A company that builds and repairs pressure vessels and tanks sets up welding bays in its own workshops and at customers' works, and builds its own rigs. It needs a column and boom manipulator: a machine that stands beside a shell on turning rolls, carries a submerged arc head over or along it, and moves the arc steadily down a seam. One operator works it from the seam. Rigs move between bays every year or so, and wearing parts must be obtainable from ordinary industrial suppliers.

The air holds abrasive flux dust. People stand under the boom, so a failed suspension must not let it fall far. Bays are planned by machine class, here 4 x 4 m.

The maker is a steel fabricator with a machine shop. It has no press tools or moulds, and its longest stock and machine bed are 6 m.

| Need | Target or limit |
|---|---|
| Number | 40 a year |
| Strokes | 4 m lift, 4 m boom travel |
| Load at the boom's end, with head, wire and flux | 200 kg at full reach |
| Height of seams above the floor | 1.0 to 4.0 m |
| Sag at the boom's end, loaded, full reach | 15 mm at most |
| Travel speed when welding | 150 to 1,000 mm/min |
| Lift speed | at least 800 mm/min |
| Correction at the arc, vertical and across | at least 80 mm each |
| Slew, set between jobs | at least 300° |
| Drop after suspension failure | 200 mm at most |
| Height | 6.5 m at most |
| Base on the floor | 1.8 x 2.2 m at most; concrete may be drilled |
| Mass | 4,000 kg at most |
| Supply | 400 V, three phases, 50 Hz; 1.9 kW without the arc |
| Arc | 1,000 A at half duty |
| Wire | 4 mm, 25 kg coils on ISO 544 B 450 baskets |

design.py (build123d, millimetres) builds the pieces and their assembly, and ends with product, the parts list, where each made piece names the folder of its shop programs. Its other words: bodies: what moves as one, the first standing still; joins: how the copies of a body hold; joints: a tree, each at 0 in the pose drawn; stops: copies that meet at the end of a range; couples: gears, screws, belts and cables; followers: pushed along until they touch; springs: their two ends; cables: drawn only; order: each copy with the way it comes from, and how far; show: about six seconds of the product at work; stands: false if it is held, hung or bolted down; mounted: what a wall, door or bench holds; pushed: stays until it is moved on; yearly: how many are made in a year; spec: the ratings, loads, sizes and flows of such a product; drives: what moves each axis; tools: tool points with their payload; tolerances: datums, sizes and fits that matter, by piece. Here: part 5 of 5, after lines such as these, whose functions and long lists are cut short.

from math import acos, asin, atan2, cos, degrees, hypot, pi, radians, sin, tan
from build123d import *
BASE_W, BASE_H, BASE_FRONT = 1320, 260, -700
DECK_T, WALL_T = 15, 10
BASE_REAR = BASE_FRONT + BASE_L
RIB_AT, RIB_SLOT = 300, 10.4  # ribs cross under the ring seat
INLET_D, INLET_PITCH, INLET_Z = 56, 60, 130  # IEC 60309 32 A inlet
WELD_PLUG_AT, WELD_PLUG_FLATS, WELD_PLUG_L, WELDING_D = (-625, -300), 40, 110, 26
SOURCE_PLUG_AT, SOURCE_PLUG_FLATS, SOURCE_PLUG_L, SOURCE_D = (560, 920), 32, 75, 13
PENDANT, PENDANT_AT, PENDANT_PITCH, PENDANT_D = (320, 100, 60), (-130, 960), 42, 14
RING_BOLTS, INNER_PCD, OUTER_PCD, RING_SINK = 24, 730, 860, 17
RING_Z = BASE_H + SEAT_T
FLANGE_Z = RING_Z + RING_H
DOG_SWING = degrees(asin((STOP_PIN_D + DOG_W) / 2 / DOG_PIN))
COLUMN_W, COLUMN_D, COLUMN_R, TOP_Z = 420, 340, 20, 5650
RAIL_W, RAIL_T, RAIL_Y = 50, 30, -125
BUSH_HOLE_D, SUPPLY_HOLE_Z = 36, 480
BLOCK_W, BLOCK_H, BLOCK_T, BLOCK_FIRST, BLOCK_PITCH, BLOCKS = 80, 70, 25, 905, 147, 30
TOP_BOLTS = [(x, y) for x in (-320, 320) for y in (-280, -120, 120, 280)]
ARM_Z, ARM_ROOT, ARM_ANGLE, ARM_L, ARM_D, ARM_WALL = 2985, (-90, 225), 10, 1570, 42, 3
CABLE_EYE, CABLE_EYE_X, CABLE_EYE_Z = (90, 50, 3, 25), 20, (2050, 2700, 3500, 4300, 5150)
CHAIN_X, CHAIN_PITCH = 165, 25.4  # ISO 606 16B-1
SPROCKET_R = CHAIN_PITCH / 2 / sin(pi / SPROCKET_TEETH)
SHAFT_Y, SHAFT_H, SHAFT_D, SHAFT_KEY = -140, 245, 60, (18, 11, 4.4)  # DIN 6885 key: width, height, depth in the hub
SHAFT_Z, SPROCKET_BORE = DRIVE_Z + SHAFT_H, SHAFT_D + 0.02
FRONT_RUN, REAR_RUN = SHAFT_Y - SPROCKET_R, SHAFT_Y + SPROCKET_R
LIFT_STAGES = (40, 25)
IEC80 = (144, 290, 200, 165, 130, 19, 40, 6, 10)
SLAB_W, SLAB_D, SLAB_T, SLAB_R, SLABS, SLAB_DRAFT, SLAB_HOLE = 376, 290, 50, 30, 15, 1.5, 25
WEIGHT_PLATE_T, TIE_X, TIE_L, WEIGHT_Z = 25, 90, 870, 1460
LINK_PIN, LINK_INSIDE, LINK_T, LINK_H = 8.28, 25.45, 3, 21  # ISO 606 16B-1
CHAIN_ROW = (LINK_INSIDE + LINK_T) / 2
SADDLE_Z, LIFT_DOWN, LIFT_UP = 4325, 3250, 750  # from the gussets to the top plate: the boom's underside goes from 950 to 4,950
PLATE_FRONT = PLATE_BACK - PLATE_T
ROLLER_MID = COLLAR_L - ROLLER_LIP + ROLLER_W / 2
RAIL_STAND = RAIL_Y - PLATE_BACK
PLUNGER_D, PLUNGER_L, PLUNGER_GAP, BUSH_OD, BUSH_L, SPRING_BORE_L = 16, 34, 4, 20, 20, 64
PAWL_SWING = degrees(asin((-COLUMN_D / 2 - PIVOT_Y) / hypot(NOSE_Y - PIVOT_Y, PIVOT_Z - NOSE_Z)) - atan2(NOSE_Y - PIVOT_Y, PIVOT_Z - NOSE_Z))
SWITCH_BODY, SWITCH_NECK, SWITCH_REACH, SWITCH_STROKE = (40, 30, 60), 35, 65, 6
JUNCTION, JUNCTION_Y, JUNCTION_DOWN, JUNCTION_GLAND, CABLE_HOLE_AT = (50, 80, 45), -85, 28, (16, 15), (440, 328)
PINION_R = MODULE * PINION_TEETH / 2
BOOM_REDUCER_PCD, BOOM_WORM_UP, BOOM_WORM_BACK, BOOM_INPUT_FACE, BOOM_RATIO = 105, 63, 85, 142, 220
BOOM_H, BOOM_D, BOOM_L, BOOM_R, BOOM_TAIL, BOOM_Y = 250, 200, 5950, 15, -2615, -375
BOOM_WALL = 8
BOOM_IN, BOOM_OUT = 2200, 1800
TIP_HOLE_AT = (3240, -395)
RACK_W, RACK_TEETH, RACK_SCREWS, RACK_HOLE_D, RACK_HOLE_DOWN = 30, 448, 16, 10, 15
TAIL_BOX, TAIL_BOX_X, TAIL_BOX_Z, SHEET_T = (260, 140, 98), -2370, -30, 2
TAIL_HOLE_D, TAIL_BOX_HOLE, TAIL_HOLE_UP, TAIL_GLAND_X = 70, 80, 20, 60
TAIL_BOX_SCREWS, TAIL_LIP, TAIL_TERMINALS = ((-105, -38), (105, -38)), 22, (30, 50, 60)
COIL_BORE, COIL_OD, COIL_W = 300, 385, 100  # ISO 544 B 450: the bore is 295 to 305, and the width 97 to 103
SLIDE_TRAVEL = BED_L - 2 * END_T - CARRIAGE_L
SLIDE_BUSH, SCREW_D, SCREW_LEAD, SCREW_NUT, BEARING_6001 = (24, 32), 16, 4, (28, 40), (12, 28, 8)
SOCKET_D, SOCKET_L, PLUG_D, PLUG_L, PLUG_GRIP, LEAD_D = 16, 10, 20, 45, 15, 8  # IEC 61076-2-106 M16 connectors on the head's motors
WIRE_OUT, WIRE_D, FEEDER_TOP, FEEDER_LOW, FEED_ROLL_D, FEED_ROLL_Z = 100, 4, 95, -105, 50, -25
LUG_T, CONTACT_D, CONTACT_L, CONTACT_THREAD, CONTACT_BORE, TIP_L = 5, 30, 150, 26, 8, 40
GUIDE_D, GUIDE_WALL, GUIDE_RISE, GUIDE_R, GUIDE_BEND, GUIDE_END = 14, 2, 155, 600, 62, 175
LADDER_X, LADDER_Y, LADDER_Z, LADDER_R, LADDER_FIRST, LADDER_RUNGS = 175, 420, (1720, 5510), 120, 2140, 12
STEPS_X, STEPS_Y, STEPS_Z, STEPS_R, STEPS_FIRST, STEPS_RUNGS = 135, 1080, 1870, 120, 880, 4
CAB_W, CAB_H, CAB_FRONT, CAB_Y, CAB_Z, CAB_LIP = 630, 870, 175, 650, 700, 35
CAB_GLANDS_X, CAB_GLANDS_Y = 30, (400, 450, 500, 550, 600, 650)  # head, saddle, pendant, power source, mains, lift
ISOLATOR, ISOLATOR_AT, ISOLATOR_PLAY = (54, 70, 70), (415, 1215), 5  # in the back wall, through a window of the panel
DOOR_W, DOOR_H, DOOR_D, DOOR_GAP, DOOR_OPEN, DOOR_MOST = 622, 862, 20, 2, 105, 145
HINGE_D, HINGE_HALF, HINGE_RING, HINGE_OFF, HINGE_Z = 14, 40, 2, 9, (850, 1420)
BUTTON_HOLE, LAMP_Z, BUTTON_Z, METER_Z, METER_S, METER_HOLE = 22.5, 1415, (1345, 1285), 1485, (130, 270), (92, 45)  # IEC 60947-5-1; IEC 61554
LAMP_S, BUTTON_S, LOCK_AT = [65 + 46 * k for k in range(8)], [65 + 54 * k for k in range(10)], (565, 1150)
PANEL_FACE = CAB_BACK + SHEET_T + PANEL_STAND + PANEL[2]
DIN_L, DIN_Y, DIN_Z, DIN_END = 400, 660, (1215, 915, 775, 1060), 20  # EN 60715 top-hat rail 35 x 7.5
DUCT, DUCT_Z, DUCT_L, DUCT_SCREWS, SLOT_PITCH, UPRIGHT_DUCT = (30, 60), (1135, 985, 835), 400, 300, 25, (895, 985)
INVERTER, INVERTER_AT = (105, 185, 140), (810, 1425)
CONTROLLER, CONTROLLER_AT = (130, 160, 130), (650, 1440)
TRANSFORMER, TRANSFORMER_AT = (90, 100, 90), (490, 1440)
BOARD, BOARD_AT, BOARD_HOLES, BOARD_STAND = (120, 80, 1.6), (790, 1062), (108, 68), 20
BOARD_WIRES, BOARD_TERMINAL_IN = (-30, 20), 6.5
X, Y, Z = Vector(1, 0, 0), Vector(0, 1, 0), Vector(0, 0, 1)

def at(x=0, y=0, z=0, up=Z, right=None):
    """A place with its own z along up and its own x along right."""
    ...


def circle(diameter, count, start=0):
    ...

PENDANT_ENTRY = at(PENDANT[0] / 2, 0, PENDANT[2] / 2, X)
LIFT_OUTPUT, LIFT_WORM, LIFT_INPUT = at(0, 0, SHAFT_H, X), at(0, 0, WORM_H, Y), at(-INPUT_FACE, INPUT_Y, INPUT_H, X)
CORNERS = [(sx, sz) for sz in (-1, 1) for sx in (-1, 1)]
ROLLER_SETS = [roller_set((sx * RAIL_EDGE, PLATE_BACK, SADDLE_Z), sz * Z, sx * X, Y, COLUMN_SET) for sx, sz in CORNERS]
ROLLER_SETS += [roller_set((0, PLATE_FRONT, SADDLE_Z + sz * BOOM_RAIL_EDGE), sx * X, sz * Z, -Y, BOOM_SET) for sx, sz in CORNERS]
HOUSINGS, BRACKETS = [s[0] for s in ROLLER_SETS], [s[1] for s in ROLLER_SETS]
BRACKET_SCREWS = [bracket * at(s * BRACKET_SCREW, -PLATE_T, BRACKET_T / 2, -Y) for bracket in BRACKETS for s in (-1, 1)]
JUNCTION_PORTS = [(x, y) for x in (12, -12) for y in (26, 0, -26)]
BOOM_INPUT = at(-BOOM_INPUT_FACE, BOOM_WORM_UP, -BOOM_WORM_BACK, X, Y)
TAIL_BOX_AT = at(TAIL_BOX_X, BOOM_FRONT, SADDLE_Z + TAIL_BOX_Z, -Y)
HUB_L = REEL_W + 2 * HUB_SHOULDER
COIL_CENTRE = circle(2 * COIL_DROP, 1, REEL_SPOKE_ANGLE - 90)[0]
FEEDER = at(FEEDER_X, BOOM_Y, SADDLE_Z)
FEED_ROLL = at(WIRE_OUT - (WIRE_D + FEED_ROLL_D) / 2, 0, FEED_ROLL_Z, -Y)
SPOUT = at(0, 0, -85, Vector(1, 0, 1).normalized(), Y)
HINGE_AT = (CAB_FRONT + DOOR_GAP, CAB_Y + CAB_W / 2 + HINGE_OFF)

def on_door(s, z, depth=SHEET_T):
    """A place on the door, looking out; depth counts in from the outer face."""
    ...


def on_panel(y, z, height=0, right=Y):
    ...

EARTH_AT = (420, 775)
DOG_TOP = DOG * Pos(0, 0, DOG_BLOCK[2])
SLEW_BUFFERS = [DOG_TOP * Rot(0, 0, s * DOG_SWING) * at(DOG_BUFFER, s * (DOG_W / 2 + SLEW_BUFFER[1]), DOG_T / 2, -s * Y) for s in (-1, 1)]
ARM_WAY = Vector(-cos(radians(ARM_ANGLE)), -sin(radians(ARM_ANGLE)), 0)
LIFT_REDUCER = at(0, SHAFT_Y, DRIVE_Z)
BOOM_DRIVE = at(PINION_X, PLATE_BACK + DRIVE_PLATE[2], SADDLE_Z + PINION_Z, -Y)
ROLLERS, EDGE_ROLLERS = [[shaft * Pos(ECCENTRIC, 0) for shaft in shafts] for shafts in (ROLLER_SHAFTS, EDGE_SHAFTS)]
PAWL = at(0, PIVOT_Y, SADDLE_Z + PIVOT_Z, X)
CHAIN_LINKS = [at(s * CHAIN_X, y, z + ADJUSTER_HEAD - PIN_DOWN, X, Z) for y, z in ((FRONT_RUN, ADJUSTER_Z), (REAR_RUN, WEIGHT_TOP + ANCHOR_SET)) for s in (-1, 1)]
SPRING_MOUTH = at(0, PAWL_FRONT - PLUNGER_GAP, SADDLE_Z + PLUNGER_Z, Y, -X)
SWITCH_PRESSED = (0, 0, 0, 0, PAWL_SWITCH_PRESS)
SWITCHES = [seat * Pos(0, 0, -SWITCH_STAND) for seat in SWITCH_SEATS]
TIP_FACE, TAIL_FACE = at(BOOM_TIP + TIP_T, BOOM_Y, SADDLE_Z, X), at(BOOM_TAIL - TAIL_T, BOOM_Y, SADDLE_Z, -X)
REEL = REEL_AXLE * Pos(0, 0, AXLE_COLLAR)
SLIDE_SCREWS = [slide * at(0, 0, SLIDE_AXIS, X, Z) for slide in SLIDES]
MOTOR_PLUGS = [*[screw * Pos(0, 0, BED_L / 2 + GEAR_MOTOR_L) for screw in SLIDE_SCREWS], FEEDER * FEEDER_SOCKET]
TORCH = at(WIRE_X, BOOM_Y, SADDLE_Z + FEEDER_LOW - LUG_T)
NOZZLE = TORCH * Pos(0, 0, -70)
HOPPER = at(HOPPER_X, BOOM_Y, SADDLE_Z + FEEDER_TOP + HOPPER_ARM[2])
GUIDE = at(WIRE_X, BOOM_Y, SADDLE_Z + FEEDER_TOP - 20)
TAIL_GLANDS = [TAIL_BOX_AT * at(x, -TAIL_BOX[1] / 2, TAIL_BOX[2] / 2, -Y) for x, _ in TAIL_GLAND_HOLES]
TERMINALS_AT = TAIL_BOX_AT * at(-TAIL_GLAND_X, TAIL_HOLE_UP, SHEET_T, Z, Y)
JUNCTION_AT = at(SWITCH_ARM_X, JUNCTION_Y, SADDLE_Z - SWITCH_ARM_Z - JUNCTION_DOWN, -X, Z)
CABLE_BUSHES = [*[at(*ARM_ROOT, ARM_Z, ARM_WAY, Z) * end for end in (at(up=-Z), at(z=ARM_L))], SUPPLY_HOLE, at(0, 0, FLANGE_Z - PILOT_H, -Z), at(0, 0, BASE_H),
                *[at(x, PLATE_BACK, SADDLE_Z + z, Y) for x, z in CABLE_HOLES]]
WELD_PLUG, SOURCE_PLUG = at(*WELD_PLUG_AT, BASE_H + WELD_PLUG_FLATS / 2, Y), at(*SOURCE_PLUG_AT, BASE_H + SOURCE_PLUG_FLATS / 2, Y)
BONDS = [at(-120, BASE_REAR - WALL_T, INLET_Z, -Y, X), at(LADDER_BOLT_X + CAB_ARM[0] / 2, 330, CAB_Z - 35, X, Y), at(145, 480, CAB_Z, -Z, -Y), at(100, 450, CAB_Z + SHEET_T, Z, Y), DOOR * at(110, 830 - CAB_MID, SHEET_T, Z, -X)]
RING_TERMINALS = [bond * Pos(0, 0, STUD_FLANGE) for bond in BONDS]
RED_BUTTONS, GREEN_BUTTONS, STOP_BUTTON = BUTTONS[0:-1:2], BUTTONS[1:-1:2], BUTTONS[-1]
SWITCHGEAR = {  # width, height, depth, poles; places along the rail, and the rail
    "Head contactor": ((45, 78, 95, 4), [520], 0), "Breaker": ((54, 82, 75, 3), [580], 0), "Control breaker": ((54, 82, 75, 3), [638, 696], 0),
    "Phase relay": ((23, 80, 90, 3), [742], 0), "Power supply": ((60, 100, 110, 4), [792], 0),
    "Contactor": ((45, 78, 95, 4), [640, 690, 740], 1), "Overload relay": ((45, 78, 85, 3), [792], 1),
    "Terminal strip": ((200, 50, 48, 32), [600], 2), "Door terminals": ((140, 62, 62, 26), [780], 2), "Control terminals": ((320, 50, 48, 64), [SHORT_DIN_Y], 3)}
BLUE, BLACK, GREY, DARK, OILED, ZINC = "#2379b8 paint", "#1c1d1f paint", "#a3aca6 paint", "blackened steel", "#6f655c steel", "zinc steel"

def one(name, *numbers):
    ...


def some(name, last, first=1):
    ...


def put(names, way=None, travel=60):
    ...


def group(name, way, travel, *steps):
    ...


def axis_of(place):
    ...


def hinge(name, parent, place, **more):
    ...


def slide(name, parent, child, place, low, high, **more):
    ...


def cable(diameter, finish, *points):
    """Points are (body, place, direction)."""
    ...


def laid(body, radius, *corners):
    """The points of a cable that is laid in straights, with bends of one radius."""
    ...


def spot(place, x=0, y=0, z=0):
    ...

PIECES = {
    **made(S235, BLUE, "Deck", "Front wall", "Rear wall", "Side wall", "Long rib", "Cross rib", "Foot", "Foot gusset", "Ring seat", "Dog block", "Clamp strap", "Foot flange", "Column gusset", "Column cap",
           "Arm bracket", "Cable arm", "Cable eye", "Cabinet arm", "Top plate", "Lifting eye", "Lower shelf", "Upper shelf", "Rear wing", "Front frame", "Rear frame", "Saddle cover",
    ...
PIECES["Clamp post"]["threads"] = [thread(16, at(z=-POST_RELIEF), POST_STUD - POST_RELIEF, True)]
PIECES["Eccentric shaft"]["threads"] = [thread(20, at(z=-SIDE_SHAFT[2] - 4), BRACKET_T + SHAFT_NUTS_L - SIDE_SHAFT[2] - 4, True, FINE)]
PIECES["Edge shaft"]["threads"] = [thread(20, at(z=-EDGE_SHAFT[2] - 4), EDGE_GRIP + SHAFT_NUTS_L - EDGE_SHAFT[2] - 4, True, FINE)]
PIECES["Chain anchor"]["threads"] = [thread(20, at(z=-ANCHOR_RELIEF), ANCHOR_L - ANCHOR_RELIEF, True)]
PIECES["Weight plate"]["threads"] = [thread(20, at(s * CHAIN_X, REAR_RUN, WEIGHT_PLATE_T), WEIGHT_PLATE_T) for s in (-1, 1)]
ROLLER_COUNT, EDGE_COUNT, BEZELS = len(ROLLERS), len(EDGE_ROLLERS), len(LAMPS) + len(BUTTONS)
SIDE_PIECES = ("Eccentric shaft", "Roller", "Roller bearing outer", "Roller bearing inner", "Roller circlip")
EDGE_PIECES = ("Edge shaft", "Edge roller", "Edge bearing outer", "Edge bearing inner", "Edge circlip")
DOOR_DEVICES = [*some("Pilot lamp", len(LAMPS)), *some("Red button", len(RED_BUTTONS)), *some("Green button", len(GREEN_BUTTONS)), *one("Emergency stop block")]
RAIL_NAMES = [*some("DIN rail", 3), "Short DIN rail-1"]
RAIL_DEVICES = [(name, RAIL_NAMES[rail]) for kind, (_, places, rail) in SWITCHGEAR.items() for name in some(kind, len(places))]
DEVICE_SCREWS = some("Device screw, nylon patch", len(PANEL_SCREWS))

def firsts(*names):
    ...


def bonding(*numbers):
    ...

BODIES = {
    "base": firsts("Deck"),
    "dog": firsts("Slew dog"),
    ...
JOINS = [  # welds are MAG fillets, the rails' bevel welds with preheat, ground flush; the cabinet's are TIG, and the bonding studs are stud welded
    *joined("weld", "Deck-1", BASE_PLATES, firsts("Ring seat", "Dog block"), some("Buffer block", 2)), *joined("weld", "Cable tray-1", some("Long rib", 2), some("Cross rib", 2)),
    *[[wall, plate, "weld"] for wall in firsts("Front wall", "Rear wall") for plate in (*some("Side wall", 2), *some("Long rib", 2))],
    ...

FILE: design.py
JOINTS = [
    {**hinge("slew", "base", at(z=RING_Z), range=[-180, 180], holds_by=["Clamp strap-1", "Foot flange-1"]), "moves": "column"},
    hinge("dog", "base", DOG_TOP, range=[-DOG_SWING, DOG_SWING]),
    slide("lift", "column", "saddle", at(0, RAIL_Y, SADDLE_Z), -LIFT_DOWN, LIFT_UP),
    slide("counterweight", "column", "counterweight", at(0, 0, WEIGHT_Z), -LIFT_UP, LIFT_DOWN),
    hinge("sprockets", "column", LIFT_REDUCER * LIFT_OUTPUT), hinge("lift worm", "column", LIFT_REDUCER * LIFT_WORM), hinge("lift rotor", "column", LIFT_REDUCER * LIFT_INPUT),
    *[hinge(f"roller {k}", "saddle", place * Pos(0, 0, ROLLER_MID)) for k, place in enumerate(ROLLERS, 1)],
    *[hinge(f"edge roller {k}", "saddle", place * Pos(0, 0, ROLLER_MID)) for k, place in enumerate(EDGE_ROLLERS, 1)],
    # The load is the pull of the chains: it holds the pawl on its stop and the links upright
    hinge("pawl", "saddle", PAWL, range=[0, PAWL_SWING], holds_by="load"),
    *[hinge(f"link {k}", "pawl" if k < 3 else "counterweight", place, range=[-112, 112], holds_by="load") for k, place in enumerate(CHAIN_LINKS, 1)],
    slide("pawl plunger", "saddle", "pawl plunger", SPRING_MOUTH, 0, 12.5),
    *[slide(f"switch {k}", "saddle", f"switch {k}", place, pressed - SWITCH_STROKE, pressed) for k, (place, pressed) in enumerate(zip(SWITCHES, SWITCH_PRESSED), 1)],
    slide("boom", "saddle", "boom", at(0, PLATE_FRONT - RAIL_STAND, SADDLE_Z, X), -BOOM_IN, BOOM_OUT),
    hinge("pinion", "saddle", BOOM_DRIVE), hinge("boom rotor", "saddle", BOOM_DRIVE * BOOM_INPUT),
    hinge("reel", "boom", REEL * Pos(0, 0, HUB_L / 2), holds_by=["Brake washer-1", "Reel hub-1"]),
    slide("head lift", "boom", "head carriage", SLIDE_SCREWS[0], -SLIDE_TRAVEL / 2, SLIDE_TRAVEL / 2), hinge("slide screw 1", "boom", SLIDE_SCREWS[0]),
    slide("head cross", "head carriage", "head", SLIDE_SCREWS[1], -SLIDE_TRAVEL / 2, SLIDE_TRAVEL / 2), hinge("slide screw 2", "head carriage", SLIDE_SCREWS[1]),
    hinge("feed roll", "head", FEEDER * FEED_ROLL),
    hinge("door", "column", at(*HINGE_AT, HINGE_Z[0]), range=[-DOOR_OPEN, DOOR_MOST - DOOR_OPEN], holds_by="hand"),
    hinge("lock", "door", on_door(*LOCK_AT), range=[-90, 90], holds_by="hand")]

CHAIN_RATE = pi * SPROCKET_R / 180  # mm a degree
SET_RAILS = [*[("lift", name) for name in one("Column rail", 1, 2, 1, 2)], *[("boom", name) for name in one("Boom rail", 1, 1, 2, 2)]]
COUPLES = [
    {"follows": "sprockets", "drive": "lift", "ratio": -1 / CHAIN_RATE, "cable": True},
    {"follows": "counterweight", "drive": "lift", "ratio": -1, "cable": True},
    {"follows": "lift worm", "drive": "sprockets", "ratio": LIFT_STAGES[0], "between": ["Lift reducer worm-1", "Lift reducer shaft-1"], "unit": True},
    {"follows": "lift rotor", "drive": "lift worm", "ratio": LIFT_STAGES[1], "between": ["Lift reducer input-1", "Lift reducer worm-1"], "unit": True},
    {"follows": "pinion", "drive": "boom", "ratio": -180 / pi / PINION_R, "between": ["Pinion-1", "Rack-1"]},
    {"follows": "boom rotor", "drive": "pinion", "ratio": BOOM_RATIO, "between": ["Boom reducer input-1", "Boom reducer shaft-1"], "unit": True},
    *[{"follows": f"slide screw {k}", "drive": joint, "ratio": -360 / SCREW_LEAD, "between": [f"Lead screw-{k}", f"Lead nut-{k}"], "unit": True} for k, joint in ((1, "head lift"), (2, "head cross"))],
    *[{"follows": f"{piece.lower()} {k + 1}", "drive": joint, "friction": True, "between": [f"{piece}-{k + 1}", rail]}
      for piece, each in (("Roller", 2), ("Edge roller", 1)) for k in range(each * len(ROLLER_SETS)) for joint, rail in [SET_RAILS[k // each]]]]


def roller_steps(pieces, numbers, way, nuts_before=0):
    """Shafts, lock nuts, rollers, bearings and circlips, for the shafts of those numbers."""
    shafts, rollers, outers, inners, circlips = [one(piece, *numbers) for piece in pieces]
    return [put(shafts, way, 120), *[put(one("Roller nut", *[nuts_before + 2 * k - j for k in numbers]), -way, 50) for j in (1, 0)], put(rollers, way), put(outers + inners, way), put(circlips, way, 15)]


def bracket_steps(sets):
    steps = []
    for k in sets:
        sx, sz = CORNERS[(k - 1) % 4]
        steps += group(f"side rollers {k}", sz * Z if k <= 4 else sx * X, 140, put([f"Roller bracket-{k}"]), *roller_steps(SIDE_PIECES, (2 * k - 1, 2 * k), axis_of(BRACKETS[k - 1])))
        steps += [put(one(piece, 2 * k - 1, 2 * k), axis_of(BRACKET_SCREWS[2 * k - 1])) for piece in ("Bracket screw", "Bracket dowel")]
    return steps


def housing_steps(sets, way):
    return [put(one("Roller housing", *sets), way, 40), put(some("Housing screw", 4 * sets[-1], 4 * sets[0] - 3), way, 50), *roller_steps(EDGE_PIECES, sets, way, 2 * ROLLER_COUNT)]


def slide_steps(k):
    along, a, b = axis_of(SLIDE_SCREWS[k - 1]), 2 * k - 1, 2 * k
    ends = [group(f"slide end {j}", way, 30, put([f"Slide end-{j}"]), put([f"Screw bearing outer-{j}", f"Screw bearing inner-{j}"], -way, 20), *more) for j, way, more in (
        (a, -along, []), (b, along, [put([f"Slide motor case-{k}", f"Slide motor shaft-{k}"], along, 30), put(one("Slide motor screw", a, b), -along, 30)]))]
    return [put([f"Slide bed-{k}"], X), put(some("Bed screw", 4 * k, 4 * k - 3), X, 30),
            *group(f"slide {k}", X, 60, put([f"Slide carriage-{k}"]), put(some("Slide bush", 4 * k - 2, 4 * k - 3), -along, 40), put(some("Slide bush", 4 * k, 4 * k - 1), along, 40),
                   put([f"Lead screw-{k}", f"Lead nut-{k}"], -along, 200), put([f"Lead nut set screw-{k}"], X, 30), put(one("Guide rod", a, b), along, 200), *ends[0], *ends[1]),
            put(some("Slide end screw", 4 * k, 4 * k - 3), X, 70), put([f"Motor plug-{k}"], along, 20)]


def ladder_steps(kind, rungs, feet, ways):
    return [put(some(f"{kind} rung", rungs)), put([f"{kind} stile-1"], -X), put([f"{kind} stile-2"], X), *[put([foot], way, 30) for foot, way in zip(feet, ways)]]


def bonding_steps(k):
    return [put([name], axis_of(BONDS[k - 1]), 20) for name in bonding(k)]


DOOR_OUT = axis_of(on_door(*LOCK_AT))
ORDER = [
    *group("base frame", None, 0, put(firsts("Deck")), put(some("Cross rib", 2), -Z), put(some("Long rib", 2), -Z, 260), put(firsts("Cable tray"), -Z, 140), put(one("Side wall", 1), -X), put(one("Side wall", 2), X),
           put(firsts("Front wall"), -Y), put(firsts("Rear wall"), Y), put(one("Foot", 1, 2), -X, 100), put(one("Foot", 3, 4), X, 100), put(one("Foot gusset", 1, 2), -X, 100), put(one("Foot gusset", 3, 4), X, 100),
           put([*firsts("Ring seat", "Dog block"), *some("Buffer block", 2)], Z), *bonding_steps(1), put(some("Clamp post", 6), Z), put(some("Post nut", 6), -Z)),
    put(firsts("Supply inlet"), Y), put(some("Inlet screw", 4), Y, 30), put(["Gland M25-8"], Y, 20), put(["Cable bush-5"], Z, 20),
    *[put([f"Slew buffer-{k}"], axis_of(place), 30) for k, place in enumerate(SLEW_BUFFERS, 1)], put(firsts("Slew dog"), Z), put(firsts("Shoulder screw"), Z),
    put(firsts("Inner race", "Outer race"), Z, 120), put(some("Ring screw", RING_BOLTS), Z, 90),
    *group("column frame", Z, 150, put(firsts("Column tube")), put(one("Column rail", 1), -X), put(one("Column rail", 2), X), put(firsts("Foot flange"), -Z), put(firsts("Column cap"), Z),
           *[put(one("Column gusset", *numbers), way) for numbers, way in (((1, 2), -Y), ((3, 4), Y), ((5,), -X), ((6,), X))],
           put(some("Arrest block", BLOCKS), -Y), put([*some("Cable eye", len(CABLE_EYE_Z)), *some("Cabinet arm", 2), "Arm bracket-1"], Y),
           put(firsts("Cable arm"), Z), put(firsts("Stop pin"), -Z), *bonding_steps(2), put(["Cable bush-4"], -Z, 20)),
    *[put([f"Cable bush-{k}"], axis_of(CABLE_BUSHES[k - 1]), 20) for k in (1, 2, 3)], put(firsts("Flange plug"), Z, 20),
    *[put(some("Flange bolt", k + 2, k), Z, 70) for k in range(1, RING_BOLTS, 3)],
    *[put(names, Z) for k in (1, 2, 3) for names in (one("Clamp strap", k), one("Clamp bolt", 2 * k - 1, 2 * k))],
    *group("weight", Z, TOP_Z - WEIGHT_Z + 100, put(firsts("Weight plate")), *[put([name], Z) for name in (*some("Weight slab", SLABS), "Weight plate-2")], put(some("Tie rod", 2), Z, TIE_L),
           *[put(some(piece, count * k, count * (k - 1) + 1), way) for k, way in ((1, -Z), (2, Z)) for piece, count in (("Tie nut", 2), ("Tie lock nut", 2), ("Guide pad", 4), ("Pad washer", 4), ("Pad screw, thread lock", 4))],
           *[step for k in (1, 2) for step in group(f"anchor {k}", Z, 40, put([f"Chain anchor-{k}"]), put([f"Anchor lock nut-{k}"], -Z, 40))], put(one("Chain link", 3, 4), -X, 40), put(one("Chain link plate", 3, 4), X, 20)),
    *group("saddle frame", -Y, 420, put(firsts("Saddle plate")), put(firsts("Lower shelf", "Upper shelf"), -Y), put([*some("Rear wing", 4), *some("Switch arm", 2)], Y), put(some("Front frame", 4), -Y, 200),
           put(some("Rear frame", 4), Y, 160), put(some("Pawl support", 2), Z),
           {"put": firsts("Junction box"), "path": [[-20, 0, 0], [0, 280, 0]]}, put(some("Terminal screw", 2), -X, 20), *housing_steps((1, 2, 3, 4), Y), *housing_steps((5, 6, 7, 8), -Y), *bracket_steps((5, 6, 7, 8)),
           *group("pawl and yoke", Y, 120, put(firsts("Pawl")), put(firsts("Chain yoke"), X, 230), put(one("Yoke circlip", 1), -X, 200), put(one("Yoke circlip", 2), X, 200), put(firsts("Yoke set screw"), Z, 30)),
           put(some("Pawl washer", 2), Y, 80), put(firsts("Pawl pin"), X, 120), put(one("Pin circlip", 1), -X, 15), put(one("Pin circlip", 2), X, 15),
           *group("spring box", -Y, 60, put(firsts("Spring housing")), put(firsts("Plunger bush"), Y), put(firsts("Pawl spring"), Y, 80), put(firsts("Plunger"), Y)),
           put(firsts("Switch bracket"), -Z, 20), {"put": some("Spring housing screw", 2), "path": [[0, 0, -100], [0, -200, 0]]},
           *[step for k in (1, 2) for step in group(f"adjuster {k}", Z, 120, put([f"Chain adjuster-{k}"]), put([f"Adjuster nut-{k + 2}"], -Z, 120))],
           put(one("Adjuster nut", 1, 2), -Z, 60), put(some("Chain link", 2), -X, 40), put(some("Chain link plate", 2), X, 20)),
    *bracket_steps((1, 2, 3, 4)),
    put(one("Cable bush", 6, 7, 8), Y, 20),
    *group("top", Z, 60, put(firsts("Top plate")), put(some("Lifting eye", 2), Z)), put(some("Top bolt", len(TOP_BOLTS)), Z),
    put(firsts("Lift reducer case", "Lift reducer shaft", "Lift reducer worm", "Lift reducer input"), Z), put(some("Reducer screw", 4), Z),
    put(firsts("Lift motor stator", "Lift motor rotor"), -X, 80), put(some("Lift motor screw", 4), -X, 30),
    *[put([f"{piece}-{k}"], way, 60) for k, way in ((1, -X), (2, X)) for piece in ("Sprocket", "Sprocket cap", "Sprocket bolt, thread lock")],
    *group("boom frame", X, 3300, put(firsts("Boom tube")), put(one("Boom rail", 1), -Z), put(one("Boom rail", 2), Z), put(firsts("Tail plate"), -X), put(firsts("Tip plate"), X), put(firsts("Rack seat"), Y),
           put(firsts("Rack"), Y), put(some("Rack screw", RACK_SCREWS), Y)),
    *[step for first, way in ((1, -X), (3, Y)) for step in (put(one("Striker", first, first + 1) + one("End stop", first, first + 1), way),
                                                            put(some("Striker screw", 2 * first + 2, 2 * first - 1) + some("End stop screw", 3 * first + 3, 3 * first - 2), way, 90))],
    *[put([f"Buffer-{k}"], way, 30) for k, way in enumerate((Z, -Z, X, -X), 1)],
    *group("boom drive", Y, 80, put(firsts("Boom reducer case", "Boom reducer shaft", "Boom reducer input")), put(firsts("Drive plate"), -Y, 90), put(some("Boom reducer screw", 4), -Y),
           put(firsts("Pinion"), -Y), put(firsts("Pinion set screw, thread lock"), -Z, 20)),
    *[put([f"{piece}-{k}"], Y, 330) for k in (1, 2, 3, 4) for piece in ("Drive washer", "Drive screw")],
    *[step for k, out in enumerate((-X, -X, Y, Y, -Y), 1) for step in group(f"limit switch {k}", out, 70, put([f"Limit switch body-{k}", f"Limit switch plunger-{k}"]), put([f"Switch nut-{k}"], -out, 70))],
    put(firsts("Boom motor stator", "Boom motor rotor"), -X), put(some("Boom motor screw", 4), -X, 30),
    put(some("Saddle cover", 2), -Y), put(some("Cover screw", 8), -Y, 30),
    put(firsts("Tail box"), -Y), put(some("Tail box screw", 2), -Y, 20), put(firsts("Tail terminals"), -Y, 110), put(one("Terminal screw", 3, 4), -Y, 20),
    put(["Grommet-1"], -Z, 20), put(["Grommet-2"], -Y, 20), put(["Gland M25-7", "Gland M40-1"], -Z, 20), put(["Lock nut M25-7", "Lock nut M40-1"], Z, 20),
    put(firsts("Tail lid"), -Y, 110), put(some("Tail lid screw", 4), -Y, 20), put(firsts("Tail cover"), -X, 20), put(some("Tail cover screw", 4), -X, 20),
    *group("reel stand", Z, 40, put(firsts("Reel post")), put(firsts("Reel foot"), -Z), put(firsts("Reel axle"), -Y)), put(some("Reel foot screw", 4), Z, 30),
    *group("wire reel", -Y, 180, put(firsts("Reel flange")), put(some("Reel pin", 6), -Y), put(some("Reel screw, thread lock", 6), Y, 30), put(firsts("Reel hub"), -Y), put(some("Hub screw", 3), Y, 30)),
    *[put([name], -Y, 70) for name in firsts("Brake washer", "Reel spring", "Spring washer", "Reel nut")],
    put(firsts("Wire coil"), -Y, 120), put(["Reel flange-2"], -Y), put(some("Reel knob", 3), -Y, 30),
    *group("neck", X, 40, put(firsts("Neck plate")), put(firsts("Neck tube"), X), put(firsts("Neck flange"), X)), put(some("Neck bolt", 4), X, 50),
    *slide_steps(1), *slide_steps(2),
    put(firsts("Insulator"), X), put(some("Insulator washer", 4), X, 20), put(some("Insulator screw", 4), X, 40), put(firsts("Wire feeder", "Feed roll"), X), put(some("Feeder screw", 4), X, 30), put(["Motor plug-3"], Y, 20),
    *[put([name], -Z, 40) for name in firsts("Cable lug", "Contact tube", "Contact tip")], put(firsts("Flux nozzle"), -Z, 130), put(firsts("Wire guide"), Z, 30), put(some("Head set screw", 2), -Y, 20),
    put(firsts("Hopper arm"), Z, 20), put(one("Hopper screw", 1, 2), Z, 30), put(firsts("Flux hopper"), Z, 100), put(one("Hopper screw", 3, 4), -Z, 30),
    *group("ladder", Y, 60, *ladder_steps("Ladder", LADDER_RUNGS, some("Ladder foot", 2), (-Y, -Y))), put(some("Ladder bolt", 4), Y, 30),
    *group("cabinet", X, 400, put(firsts("Cabinet floor")), *bonding_steps(3), *bonding_steps(4), put(firsts("Cabinet shell"), Z), put(firsts("Cabinet roof"), Z), put(some("Cabinet lintel", 2), X, 30), put(some("Hinge pin half", 2), Y, 30),
           put(some("Panel spacer", 4), X, 30), put(some("Panel screw", 4), -X, 20), put(firsts("Isolator"), X, 30), put(firsts("Isolator handle"), -X, 30)),
    put(some("Cabinet bolt", 4), Z, 30), put(some("Arm nut", 4), -Z, 70), put(some("Gland M25", 6), -Z, 20), put(some("Lock nut M25", 6), Z, 20),
    *group("panel", X, 300, put(firsts("Mounting panel")), put([*RAIL_NAMES, *some("Duct", 4), *firsts("Inverter", "Head controller", "Transformer", "Earth washer"), *some("Board post", 4)], X),
           put([*DEVICE_SCREWS, "Earth stud-1"], X, 20), put(firsts("Earth nut"), -X, 20), put([*[name for name, _ in RAIL_DEVICES], *some("Duct cover", 4), "Relay board-1"], X, 30), put(some("Board screw", 4), X, 20)),
    put(some("Panel screw", 8, 5), X, 20),
    *group("steps", Y, 1000, *ladder_steps("Steps", STEPS_RUNGS, ("Steps foot-1", "Ladder foot-3"), (-Y, -Z))), put(one("Ladder bolt", 5, 6), Y, 30), put(some("Steps bolt", 2), Z, 40), put(one("Arm nut", 5, 6), -Z, 70),
    *group("door leaf", Z, 35, put(firsts("Cabinet door")), put(some("Hinge eye half", 2), -X, 30), *bonding_steps(5), put([*DOOR_DEVICES, *firsts("Lock housing", "Lock cam", "Door seal")], -DOOR_OUT, 40),
           put([*some("Bezel", BEZELS), "Emergency stop head-1", *some("Meter", 2)], DOOR_OUT, 70)),
    put(firsts("Welding plug", "Source plug", "Pendant"), Z)]

# ---------------------------------------------------------------- chains, cables, wire and hose
# Cables are tied to the eyes, the cable arm and the saddle; the ties are left out
RUBBER, RED, EARTH, BROWN, SKY = "black rubber", "#a8322c plastic", "#9aa81e plastic", "#202022 plastic", "#2f5fb0 plastic"
CHAIN_ENDS = [spot(link, CHAIN_PITCH + LINK_H / 2).Z for link in CHAIN_LINKS[::2]]


def chain_side(k, side):
    """Each chain is 193 pitches of roller chain ISO 606 16B-1, 13 kg, bought cut to length; it is drawn as its two rows of plates"""
    x = CHAIN_LINKS[k].position.X
    row, (front, rear) = x + side * CHAIN_ROW, CHAIN_ENDS
    return cable(11, DARK, ("saddle", (row, FRONT_RUN, front), Z), ("column", (row, FRONT_RUN, SHAFT_Z), Z),
                 ("sprockets" if x * side < 0 else "column", (row, SHAFT_Y, SHAFT_Z + SPROCKET_R), Y), ("column", (row, REAR_RUN, SHAFT_Z), -Z), ("counterweight", (row, REAR_RUN, rear), -Z))


STRIP_FACE, STRIP_Z, RISER_Y = PANEL_FACE + SWITCHGEAR["Terminal strip"][0][2], DIN_Z[2], COLUMN_D / 2 + CABLE_EYE[1] / 2


def from_strip(gland, low, aside=0):
    """The corners of a cable down through one of the cabinet's glands: the first four from the control terminals, the others from the terminal strip."""
    y, z = CAB_GLANDS_Y[gland] + aside, DIN_Z[3] if gland < 4 else STRIP_Z
    return [(STRIP_FACE, y, z), (CAB_GLANDS_X, y, z), (CAB_GLANDS_X, y, low)]


def up_the_column(gland, low, x, high, aside=0):
    return [*from_strip(gland, low, aside), (x, RISER_Y, low), (x, RISER_Y, high)]


def along_arm(length, up=0, front=0):
    return Vector(*ARM_ROOT, ARM_Z + up) + ARM_WAY * length + Z.cross(ARM_WAY) * front


def motor_gland(place):
    return spot(place, IEC80[0] / 2 + 22, -32, -98)


LIFT_GLAND, BOOM_GLAND = motor_gland(LIFT_REDUCER * LIFT_INPUT), motor_gland(BOOM_DRIVE * BOOM_INPUT)
# The rib's gland grips the mains cable; a turn and a half lies loose on the tray, and winds in and out with the slew
SLACK = [("base", (r * cos(turn), r * sin(turn), INLET_Z), (sin(turn), -cos(turn), 0)) for k, r in enumerate((230, 220, 205, 190, 170, 150)) for turn in [radians(-90 * k)]]
MAINS = cable(16, RUBBER, *laid("base", 0, (0, BASE_REAR - 12, INLET_Z), (0, RIB_AT - WALL_T, INLET_Z)), ("base", (90, 200, INLET_Z), (1, -0.4, 0)), *SLACK,
              ("base", (-140, -70, INLET_Z + 10), (0, 1, 0.2)), *laid("base", 70, (-70, 0, INLET_Z + 35), (0, 0, INLET_Z + 35), (0, 0, BASE_H)),
              *laid("column", 65, (0, 0, FLANGE_Z - 10), (0, 0, SUPPLY_HOLE_Z), (0, 300, SUPPLY_HOLE_Z), *from_strip(4, SUPPLY_HOLE_Z)[::-1]))
LIFT_CABLE = cable(14, RUBBER, *laid("column", 60, *up_the_column(5, 425, 48, 5540), (48, 380, 5600), (48, 380, 5690), (-60, 460, 5740), (LIFT_GLAND.X, LIFT_GLAND.Y, 5740), LIFT_GLAND))


def saddle_loop(aside):
    """Tied along the cable arm, then hanging in the loop that follows the lift; its other end is tied at the top of the boom motor."""
    lane = CABLE_EYE_X + aside
    return [*laid("column", 50, *up_the_column(1, 560, lane, 2800, aside / 2), along_arm(-110, 0, -aside) - Z * 100, along_arm(-110, 29, -aside), along_arm(480, 29, -aside), along_arm(600, 29, 42 + aside), along_arm(600, -40, 42 + aside)),
            ("column", (-625, 80 + aside, 2545), -Z), ("column", (-715, 70 + aside, 2435), (-1, -0.15, 0)), ("column", (-805, 55 + aside, 2565), Z)]


def junction_port(k):
    return spot(JUNCTION_AT, *JUNCTION_PORTS[k], JUNCTION[2])


LOOP_TIE, SWITCH_PORT, SWITCH_LANE = BOOM_GLAND + (0, 66, -50), junction_port(3), -470
BOOM_MOTOR_CABLE = cable(10, RUBBER, *saddle_loop(-7), *laid("saddle", 40, LOOP_TIE, BOOM_GLAND + Y * 66, BOOM_GLAND))
SWITCH_CABLE = cable(7, RUBBER, *saddle_loop(9), *laid("saddle", 30, LOOP_TIE + Y * 16, BOOM_GLAND + Y * 82, (SWITCH_LANE, 0, BOOM_GLAND.Z), (SWITCH_LANE, 0, SWITCH_PORT.Z + 110),
                                                           (SWITCH_LANE, SWITCH_PORT.Y, SWITCH_PORT.Z), SWITCH_PORT))


def switch_lead(k):
    start, entry, behind = junction_port((0, 1, 5, 4, 2)[k]), spot(SWITCHES[k], 0, 0, 15 - SWITCH_BODY[2]), spot(SWITCHES[k], 0, 0, -SWITCH_BODY[2] - (35, 65, 45, 45, 22)[k])
    if k < 2:
        way = [(behind.X, start.Y, start.Z), *[(behind.X, behind.Y, start.Z)] * k]
    elif k < 4:
        shift = 10 * k - 25
        x, z = CABLE_HOLE_AT[0] + shift, SADDLE_Z - CABLE_HOLE_AT[1]
        way = [(-x, start.Y, start.Z), (-x, start.Y, z), (-x, PLATE_FRONT - 60 - shift, z), (x, PLATE_FRONT - 60 - shift, z), (x, behind.Y, z), (x, behind.Y, behind.Z)]
    else:
        x, z = -CABLE_HOLE_AT[0], SADDLE_Z + CABLE_HOLE_AT[1]
        way = [(x, start.Y, start.Z), (x, -20, start.Z), (x, -20, z), (x, behind.Y, z)]
    return cable(6, RUBBER, *laid("saddle", 20, start, *way, behind, entry))


HEAD_CABLE = cable(16, RUBBER, *laid("column", 65, *up_the_column(0, 600, -8, 2800), along_arm(-85, -110), along_arm(-85), along_arm(ARM_L + 62), along_arm(ARM_L + 62, -80)),
                   ("column", (-1682, -150, 1860), (0, -0.1, -1)), ("column", (-1720, -225, 1400), (-0.4, -0.25, -1)), ("column", (-1990, -305, 1260), (-1, -0.2, 0)),
                   ("column", (-2320, -380, 1460), (-0.45, -0.12, 1)), *laid("boom", 0, spot(TAIL_GLANDS[0], 0, 0, 300), spot(TAIL_GLANDS[0], 0, 0, -75)))


def heap(gland, centre, radius, diameter, turns, last, hand):
    """From a gland of the cabinet down into loose turns on the deck, which end at the angle last; hand is 1 anticlockwise, or -1."""
    x, y, z = from_strip(gland, CAB_Z - 50)[-1]
    coil = [(radians(last - 90 * hand * k), BASE_H + (diameter + 1) * (2 + k) / 4) for k in range(round(4 * turns), -1, -1)]
    return [*laid("column", 50, *from_strip(gland, z)), ("column", (x + 80, y + 15, z - 80), (1, 0.3, -0.3)),
            *[("base", (centre[0] + radius * cos(turn), centre[1] + radius * sin(turn), high), (-hand * sin(turn), hand * cos(turn), 0)) for turn, high in coil]]

# The pendant is carried to the seam on 9 m of cable, and the other cable goes to the power source; their loose turns pay out with the slew
PENDANT_END = at(*PENDANT_AT, BASE_H) * PENDANT_ENTRY
PENDANT_CABLE = cable(PENDANT_D, RUBBER, *heap(2, (290, 790), 150, PENDANT_D, 8.5, 90, 1), *laid("base", 0, spot(PENDANT_END, 0, 0, 70), spot(PENDANT_END, 0, 0, 20)))
SOURCE_CABLE = cable(SOURCE_D, RUBBER, *heap(3, (480, 480), 125, SOURCE_D, 4.25, 0, -1), ("base", (590, 190, 285), (0, -1, 0.2)), ("base", (645, 110, 305), X), ("base", (690, 210, 226), (-0.1, 1, -0.6)),
                     ("base", (672, 500, 127), Y), ("base", (685, 680, 215), (0, 0.3, 1)), ("base", (640, 730, 290), (-1, 0.6, 0)), *laid("base", 0, spot(SOURCE_PLUG, 0, 0, -50), spot(SOURCE_PLUG, 0, 0, 20)))


def through_boom(radius, start, aside, out):
    """From the tail box along the boom's floor and down at its tip; aside is its place in both grommets."""
    x, y = aside
    hole, floor, exit_x = spot(TAIL_BOX_AT, TAIL_GLAND_X + x, TAIL_HOLE_UP + y), SADDLE_Z - BOOM_H / 2 + BOOM_WALL + WELDING_D / 2 + 1, TIP_HOLE_AT[0] + x
    lane, exit_y = BOOM_Y + 12 + 1.5 * y, TIP_HOLE_AT[1] + y
    return laid("boom", radius, start, (hole.X, start.Y, hole.Z), (hole.X, lane, hole.Z), (-2000, lane, hole.Z), (-1500, lane, floor), (2500, lane, floor), (2950, exit_y, SADDLE_Z - 20),
                (exit_x, exit_y, SADDLE_Z - 20), (exit_x, exit_y, SADDLE_Z - BOOM_H / 2 - out))


COIL_AT, COIL_R, COIL_TURNS = (-480, -520), 145, 3  # spare length for the boom's reach and the slew
SPARE = [("base", (COIL_AT[0] + x, COIL_AT[1] + y, BASE_H + 14 + 7 * k), (-y, x, 4.5)) for k, (x, y) in enumerate(circle(2 * COIL_R, 4, 180) * COIL_TURNS)]
LUG_END = spot(TORCH, -52, 0, -12)
WELDING_CABLE = cable(WELDING_D, RUBBER, *laid("base", 0, spot(WELD_PLUG, 0, 0, 28), spot(WELD_PLUG, 0, 0, -40)), *SPARE,
                      ("base", (-760, -440, 350), (-1, -0.3, 0)), ("base", (-1080, -524, 480), (-1, -0.1, 0.8)), ("base", (-1480, -524, 1030), (-0.52, 0, 1)),
                      ("boom", spot(TAIL_GLANDS[1], 0, 0, 100), Z), *through_boom(80, spot(TAIL_GLANDS[1], 0, 0, -10), (0, 0), 10),
                      ("boom", (3340, -390, 4090), X), *laid("head", 0, LUG_END - X * 45, LUG_END))


def head_lead(k, *points):
    x, y = ((-18, -10), (0, -21), (0, 21))[k]
    return cable(LEAD_D, RUBBER, *through_boom(32, spot(TERMINALS_AT, 18 * (k > 0) * (k - 1.5) / 1.5, -TAIL_TERMINALS[1] / 2, 47 - 10 * k), (x, y), 20), *points)


LEAD_ENDS = [[spot(plug, 0, 0, z) for z in (PLUG_L + 42, PLUG_L - PLUG_GRIP)] for plug in MOTOR_PLUGS]
HEAD_LEADS = [
    head_lead(0, *laid("boom", 40, (3290, -440, 4125), (3400, -480, 4125), (3400, -480, LEAD_ENDS[0][0].Z), *LEAD_ENDS[0])),
    head_lead(1, ("boom", (3310, -480, 4110), (1, -1, 0)), *laid("head carriage", 40, LEAD_ENDS[1][0] - Z * 70, *LEAD_ENDS[1])),
    head_lead(2, ("boom", (3310, -300, 4100), (1, 1, 0)), *laid("head", 40, LEAD_ENDS[2][0] - Z * 70, *LEAD_ENDS[2]))]


def in_guide(angle, beyond=0):
    way = Vector(sin(radians(angle)), 0, -cos(radians(angle)))
    return "head", spot(GUIDE, GUIDE_R * (cos(radians(angle)) - 1), 0, GUIDE_RISE + GUIDE_R * sin(radians(angle))) - way * beyond, way


WIRE = cable(WIRE_D, "copper", ("boom", spot(REEL * Pos(*COIL_CENTRE), -(COIL_OD + WIRE_D) / 2, 0, HUB_L / 2), Z), in_guide(GUIDE_BEND, GUIDE_END + 10), *[in_guide(GUIDE_BEND * k / 4) for k in range(4, -1, -1)],
             ("head", spot(TORCH, 0, 0, -CONTACT_L - TIP_L - 25), -Z))
# The hose is pushed over both spigots and held by worm clips; it is drawn between them
FLUX_HOSE = cable(32, "#b98a5c rubber", ("head", spot(HOPPER, 0, 0, -90), -Z), ("head", spot(NOZZLE * SPOUT, 0, 0, 75), -axis_of(SPOUT)))


def terminal(name, number, side, shift=0):
    """The top or bottom of a device on a rail, in line with a slot of the duct."""
    (_, height, _, _), places, rail = SWITCHGEAR[name]
    return DIN_Y + SLOT_PITCH * (round((places[number - 1] - DIN_Y) / SLOT_PITCH) + shift), DIN_Z[rail] + side * height / 2


def underside(size, centre, shift):
    return centre[0] + shift, centre[1] - size[1] / 2


def panel_wire(finish, lane, *corners):
    return cable(3.5, finish, *laid("column", 12, *[(PANEL_FACE + 17 + 4 * lane, y, z) for y, z in corners]))


def ducted(finish, lane, start, end, *levels):
    """A wire that runs along one level, or along two with the upright duct between them."""
    rise = [(UPRIGHT_DUCT[0], z) for z in levels] if len(levels) > 1 else []
    return panel_wire(finish, lane, start, (start[0], levels[0]), *rise, (end[0], levels[-1]), end)


HIGH, MIDDLE, LOW = DUCT_Z
OVER = 1295  # between the top rail and the units over it
BOARD_SUPPLY, BOARD_OUTPUT, BOARD_BUTTONS, BOARD_LIMITS = [(BOARD_AT[0] + y, BOARD_AT[1] + s * (BOARD[1] / 2 - 2)) for s in (1, -1) for y in BOARD_WIRES]


ISOLATOR_IN, ISOLATOR_OUT = [(ISOLATOR_AT[0], ISOLATOR_AT[1] + s * ISOLATOR[1] / 2) for s in (-1, 1)]


def strip(shift, name="Terminal strip", side=1):
    return terminal(name, 1, side, shift)


def door_way(shift):
    return strip(shift, "Door terminals")


def control_way(shift, side=1):
    return strip(shift, "Control terminals", side)


def head_contactor(side, pole):
    y, z = terminal("Head contactor", 1, side)
    return y + 2 * pole - 3, z


PANEL_WIRES = [
    ducted(BROWN, 0, strip(-1), ISOLATOR_IN, LOW, HIGH),
    *[ducted(BROWN, k, ISOLATOR_OUT, terminal(*breaker, 1), OVER) for k, breaker in enumerate((("Breaker", 1), ("Control breaker", 1), ("Control breaker", 2)), 1)],
    ducted(BROWN, 1, terminal("Breaker", 1, -1), terminal("Contactor", 1, 1), HIGH, MIDDLE),
    *[ducted(BROWN, k, terminal("Contactor", 1, -1), terminal("Contactor", k, 1), LOW, MIDDLE) for k in (2, 3)],
    *[ducted(BROWN, k - 2, terminal("Contactor", k, -1), terminal("Overload relay", 1, 1), LOW, MIDDLE) for k in (2, 3)],
    ducted(BROWN, 2, terminal("Overload relay", 1, -1), strip(2), LOW),
    ducted(BROWN, 3, terminal("Contactor", 1, -1), underside(INVERTER, INVERTER_AT, -30), LOW, OVER),
    ducted(BROWN, 2, underside(INVERTER, INVERTER_AT, 15), control_way(6), OVER, HIGH),
    *[ducted(BROWN, k, terminal("Control breaker", 1, -1), underside(TRANSFORMER, TRANSFORMER_AT, 15), HIGH, OVER) for k in (1, 2)],
    *[ducted(BROWN, 3, terminal("Control breaker", 2, -1), terminal(name, 1, -1), HIGH) for name in ("Phase relay", "Power supply")],
    ducted(BROWN, 4, terminal("Control breaker", 2, -1), control_way(4), HIGH),
    ducted(RED, 2, underside(TRANSFORMER, TRANSFORMER_AT, -15), underside(CONTROLLER, CONTROLLER_AT, -40), OVER + 30),
    ducted(RED, 3, underside(TRANSFORMER, TRANSFORMER_AT, -15), head_contactor(1, 0), OVER + 30),
    ducted(RED, 3, head_contactor(-1, 0), underside(CONTROLLER, CONTROLLER_AT, -40), HIGH, OVER + 30),
    *[ducted(SKY, k, terminal("Power supply", 1, 1), underside(CONTROLLER, CONTROLLER_AT, 40), OVER) for k in (0, 4)],
    ducted(SKY, 4, terminal("Power supply", 1, 1, -1), head_contactor(1, 1), OVER + 15),
    ducted(SKY, 4, head_contactor(-1, 1), underside(CONTROLLER, CONTROLLER_AT, 28), HIGH, OVER + 15),
    ducted(SKY, 0, underside(CONTROLLER, CONTROLLER_AT, -15), head_contactor(1, 2), OVER + 15),
    ducted(SKY, 0, head_contactor(-1, 2), control_way(0), HIGH),
    ducted(SKY, 1, head_contactor(-1, 3), terminal("Contactor", 1, 1), HIGH, MIDDLE),
    ducted(SKY, 1, underside(CONTROLLER, CONTROLLER_AT, 15), control_way(-3), OVER, HIGH),
    ducted(SKY, 0, underside(CONTROLLER, CONTROLLER_AT, 0), door_way(-2), OVER, LOW),
    *[ducted(SKY, 2, terminal("Power supply", 1, -1, 1), (BOARD_SUPPLY[0] - 5 * k, BOARD_SUPPLY[1]), HIGH + 4 * k) for k in (0, 1)],
    ducted(SKY, 2, BOARD_OUTPUT, underside(INVERTER, INVERTER_AT, 35), HIGH, OVER),
    ducted(SKY, 2, BOARD_BUTTONS, door_way(2), MIDDLE, LOW),
    ducted(SKY, 2, BOARD_LIMITS, control_way(6, -1), MIDDLE),
    ducted(SKY, 0, terminal("Phase relay", 1, 1), door_way(1), OVER, LOW),
    *[ducted(SKY, 3, terminal("Contactor", k, 1), control_way(k - 3, -1), MIDDLE) for k in (1, 2, 3)],
    *[ducted(SKY, k, door_way(k - 1), control_way(k + 1, -1), LOW, MIDDLE) for k in (0, 1)],
    cable(4, EARTH, *laid("column", 14, spot(on_panel(*EARTH_AT, 3), 4.3), (PANEL_FACE + 3, EARTH_AT[0] + 30, STRIP_Z), (PANEL_FACE + 16, EARTH_AT[0] + 55, STRIP_Z), (PANEL_FACE + 16, DIN_Y - 160, STRIP_Z)))]


def bond_end(k):
    """The barrel of a ring terminal, and a point in line with it."""
    return [spot(RING_TERMINALS[k], x, 0, 3.25) for x in (14, 45)]


EARTH_WIRES = [
    cable(4, EARTH, *laid("base", 14, *bond_end(0), (-60, BASE_REAR - 60, INLET_Z), (-18, BASE_REAR - 60, INLET_Z), (-18, BASE_REAR - 30, INLET_Z))),
    cable(4, EARTH, *laid("column", 14, *bond_end(1), *bond_end(2)[::-1])),
    cable(4, EARTH, *laid("column", 14, *bond_end(3), (70, 525, STRIP_Z - 10), (STRIP_FACE, 525, STRIP_Z - 10))),
    cable(4, EARTH, *laid("door", 0, *bond_end(4)), ("column", (178, 895, 790), (-1, -0.8, -0.3)), ("column", (STRIP_FACE, 690, STRIP_Z - 10), -X))]


def door_lead(k, s, z, half):
    """A wire from a lamp, button or meter, along its row and down the hinge side, to a terminal of its own."""
    x, y = circle(5 + 5 * (k % 4), len(DOOR_TERMINALS))[k]
    lane, depth = z - half - 12, 30 + y
    (width, _, face, ways), (middle,), _ = SWITCHGEAR["Door terminals"]
    row = laid("door", 10, spot(on_door(s, z - half, 30)), spot(on_door(s, lane, 30)), spot(on_door(34 + x / 2, lane, depth)), spot(on_door(34 + x / 2, 1200, depth)))
    way = (PANEL_FACE + face, middle + width * ((k // 2 + 0.5) / ways - 0.5), STRIP_Z + 10 * (-1) ** k)
    return cable(2.5, RED, *row, ("column", (175 + x, 890 + y, 830 + x), (-1, -0.8, -0.6)), ("column", way, -X))


def jumper(first, second, z):
    """The common of a row, looped from one contact block to the next."""
    back = SHEET_T + 40
    return cable(2.5, SKY, *laid("door", 10, *[spot(on_door(s, z + 8, depth)) for s, depth in ((first + 4, back), (first + 4, back + 12), (second - 4, back + 12), (second - 4, back))]))


# The lamps share a return, and the upper buttons a feed. Each lower button has a pair of wires of its own, the emergency stop two pairs, and a meter its supply and its signal
DOOR_ROWS = [(LAMP_S, LAMP_Z), (BUTTON_S, BUTTON_Z[0])]
DOOR_TERMINALS = [*[(s + 4, z, 17) for row, z in DOOR_ROWS for s in row], *[(row[0] - 4, z, 17) for row, z in DOOR_ROWS], *[(s + side, BUTTON_Z[1], 17) for s in BUTTON_S[:-1] for side in (-4, 4)],
                  *[(STOP_BUTTON[0] + side, STOP_BUTTON[1], 17) for side in (-7.5, -2.5, 2.5, 7.5)], *[(s + side, METER_Z, METER_HOLE[1] / 2 - 0.2) for s in METER_S for side in (-30, -20, 20, 30)]]
DOOR_LOOM = [*[door_lead(k, *place) for k, place in enumerate(DOOR_TERMINALS)], *[jumper(a, b, z) for row, z in DOOR_ROWS for a, b in zip(row, row[1:])]]
CABLES = [*[chain_side(k, side) for k in (0, 1) for side in (-1, 1)], MAINS, LIFT_CABLE, BOOM_MOTOR_CABLE, SWITCH_CABLE, *[switch_lead(k) for k in range(len(SWITCHES))],
          PENDANT_CABLE, SOURCE_CABLE, HEAD_CABLE, *HEAD_LEADS, WELDING_CABLE, WIRE, FLUX_HOSE, *PANEL_WIRES, *EARTH_WIRES, *DOOR_LOOM]

product = {
    "name": "Column and boom welding manipulator, 4 x 4 m",
    "yearly": 40,
    "pieces": PIECES, "bodies": BODIES, "joins": JOINS, "joints": JOINTS, "couples": COUPLES,
    "stops": [
        *[{"joint": joint, "at": s * angle, "between": ["Slew dog-1", f"Slew buffer-{k}"]} for joint, angle in (("slew", 180), ("dog", DOG_SWING)) for k, s in ((1, -1), (2, 1))],
        {"joint": "lift", "at": -LIFT_DOWN, "between": ["Switch arm-1", "Buffer-1"]}, {"joint": "lift", "at": LIFT_UP, "between": ["Switch arm-2", "Buffer-2"]},
        {"joint": "boom", "at": BOOM_OUT, "between": ["Buffer-3", "Saddle plate-1"]}, {"joint": "boom", "at": -BOOM_IN, "between": ["Buffer-4", "Saddle plate-1"]},
        *[{"joint": joint, "at": s * SLIDE_TRAVEL / 2, "between": [f"Slide carriage-{k}", f"Slide end-{2 * k - (s < 0)}"]} for k, joint in ((1, "head lift"), (2, "head cross")) for s in (-1, 1)],
        {"joint": "pawl", "at": 0, "between": ["Pawl-1", "Upper shelf-1"]}, {"joint": "pawl", "at": PAWL_SWING, "between": ["Pawl-1", "Column tube-1"]}],
    "followers": [
        {"joint": "dog", "between": ["Slew dog-1", "Stop pin-1"], "pushed": True},
        {"joint": "pawl plunger", "between": ["Plunger-1", "Pawl-1"], "toward": 1},
        *[{"joint": f"switch {k}", "between": [f"Limit switch plunger-{k}", f"Striker-{k}"], "toward": 1} for k in range(1, 5)],
        {"joint": "switch 5", "between": ["Limit switch plunger-5", "Pawl-1"], "toward": 1}],
    "springs": [
        {"copy": "Pawl spring-1", "from": ["saddle", list((SPRING_MOUTH * Pos(0, 0, -SPRING_BORE_L)).position)], "to": ["pawl plunger", list((SPRING_MOUTH * Pos(0, 0, PLUNGER_GAP - PLUNGER_L)).position)]}],
    "drives": [
        # 3.8 N m through 1000:1 at 38 % is the reducer's rating; the motor stalls at 2.2 times that, a quarter of what the chains bear
        {"joint": "lift", "by": ["Lift motor stator-1", "Lift motor rotor-1"], "rated": 13000, "peak": 28000, "speed": 15.9, "brake": True},
        # The inverter's torque limit is set to the reducer's rating
        {"joint": "boom", "by": ["Boom motor stator-1", "Boom motor rotor-1"], "rated": 5000, "peak": 7500, "speed": 20},
        *[{"joint": joint, "by": [f"Slide motor case-{k}", f"Slide motor shaft-{k}"], "rated": 1200, "peak": 2000, "speed": 3.3} for k, joint in ((1, "head lift"), (2, "head cross"))],
        {"joint": "feed roll", "by": ["Wire feeder-1", "Feed roll-1"], "rated": 20, "peak": 35, "speed": 150}],
    "tools": [{"on": "Tip plate-1", "at": list(TIP_FACE.position), "payload_kg": 200}, {"on": "Contact tip-1", "at": list((TORCH * Pos(0, 0, -CONTACT_L - TIP_L)).position), "payload_kg": 10}],
    # Rails:
    #   400 V, 3 phases, 25 A: inlet, mains cable 5G4, terminal strip, isolator in the back wall, breaker C10 and two control breakers D2
    #   earth: inlet to the base's stud and the strip; from there to the panel, the cabinet's floor, the door and the column, and by the motor cables to the saddle
    #   42 V AC, 6 A: control breaker 1, transformer with its fuse, head contactor, head controller
    #   24 V DC, 5 A: control breaker 2, power supply; coils, relay board, lamps, meters, the head controller's logic, and through the head contactor its slide stages
    #   welding current, 1000 A at half duty: from a power source of its own by the plug and a cable of 240 mm2 to the contact tube's lug; it returns by a clamp on the work
    # Loads and inputs:
    #   lift motor 1.5 A and its brake: breaker, stop contactor, interlocked up and down contactors that hold only while pressed, overload relay, lift cable 7G1.5
    #   boom motor 1.6 A: stop contactor, inverter, screened cable 7G1 in the saddle loop; the relay board latches its direction, and two buttons step its speed
    #   boom motor's fan 0.2 A: control breaker 2, the same cable
    #   wire feeder 3.6 A, two slide motors 1.3 A each and their encoders: head controller, head cable 14G1.5, tail terminals, three leads in the boom with keyed plugs
    #   four limit switches, each in the coil of its own direction, and the pawl's switch in the down coil, so that slack chains stop the paying out: junction box, cable 8 x 0.5 in the saddle loop
    #   power source, cable 7 x 1.5 and source plug: its start loop, which the head controller closes with the wire feed, through the head contactor; arc volts and shunt signal to the meters and the controller
    #   pendant, cable 25 x 0.5: lift, boom, slides, wire inch, weld start and stop, beside the door's buttons; its emergency stop in series with the door's
    #   emergency stops and phase relay: in the coils of the stop contactor and the head contactor, which cut all motors and the arc; a reset button latches them again; door loom
    #   the emergency stops' second contacts: in the relay board's run loop, so that the boom does not start again by itself
    # Terminals: mains and lift take 12 of the strip's 32 ways; head, saddle, pendant and source 61 of the 64 control terminals; the door loom 50 of its 52
    "cables": CABLES,
    "order": ORDER,
    "show": [
        {"move": {"slew": -25, "lift": -2200, "boom": -1500}, "seconds": 2.5},
        {"move": {"head lift": -40, "head cross": 30}, "seconds": 0.7},
        {"move": {"boom": 1500, "head cross": -30, "feed roll": -1440, "reel": -190}, "seconds": 3, "steady": True},
        {"move": {"head lift": 0, "head cross": 0, "lift": 0, "boom": 0, "slew": 0}, "seconds": 2}],
    "tolerances": {"together": [["Saddle plate", "Roller bracket"]]},
    "stands": False, "mounted": some("Foot", 4),
    "spec": {"grams": 3465000, "volts": 400, "watts": 1900, "size": [None, None, 6130]}}
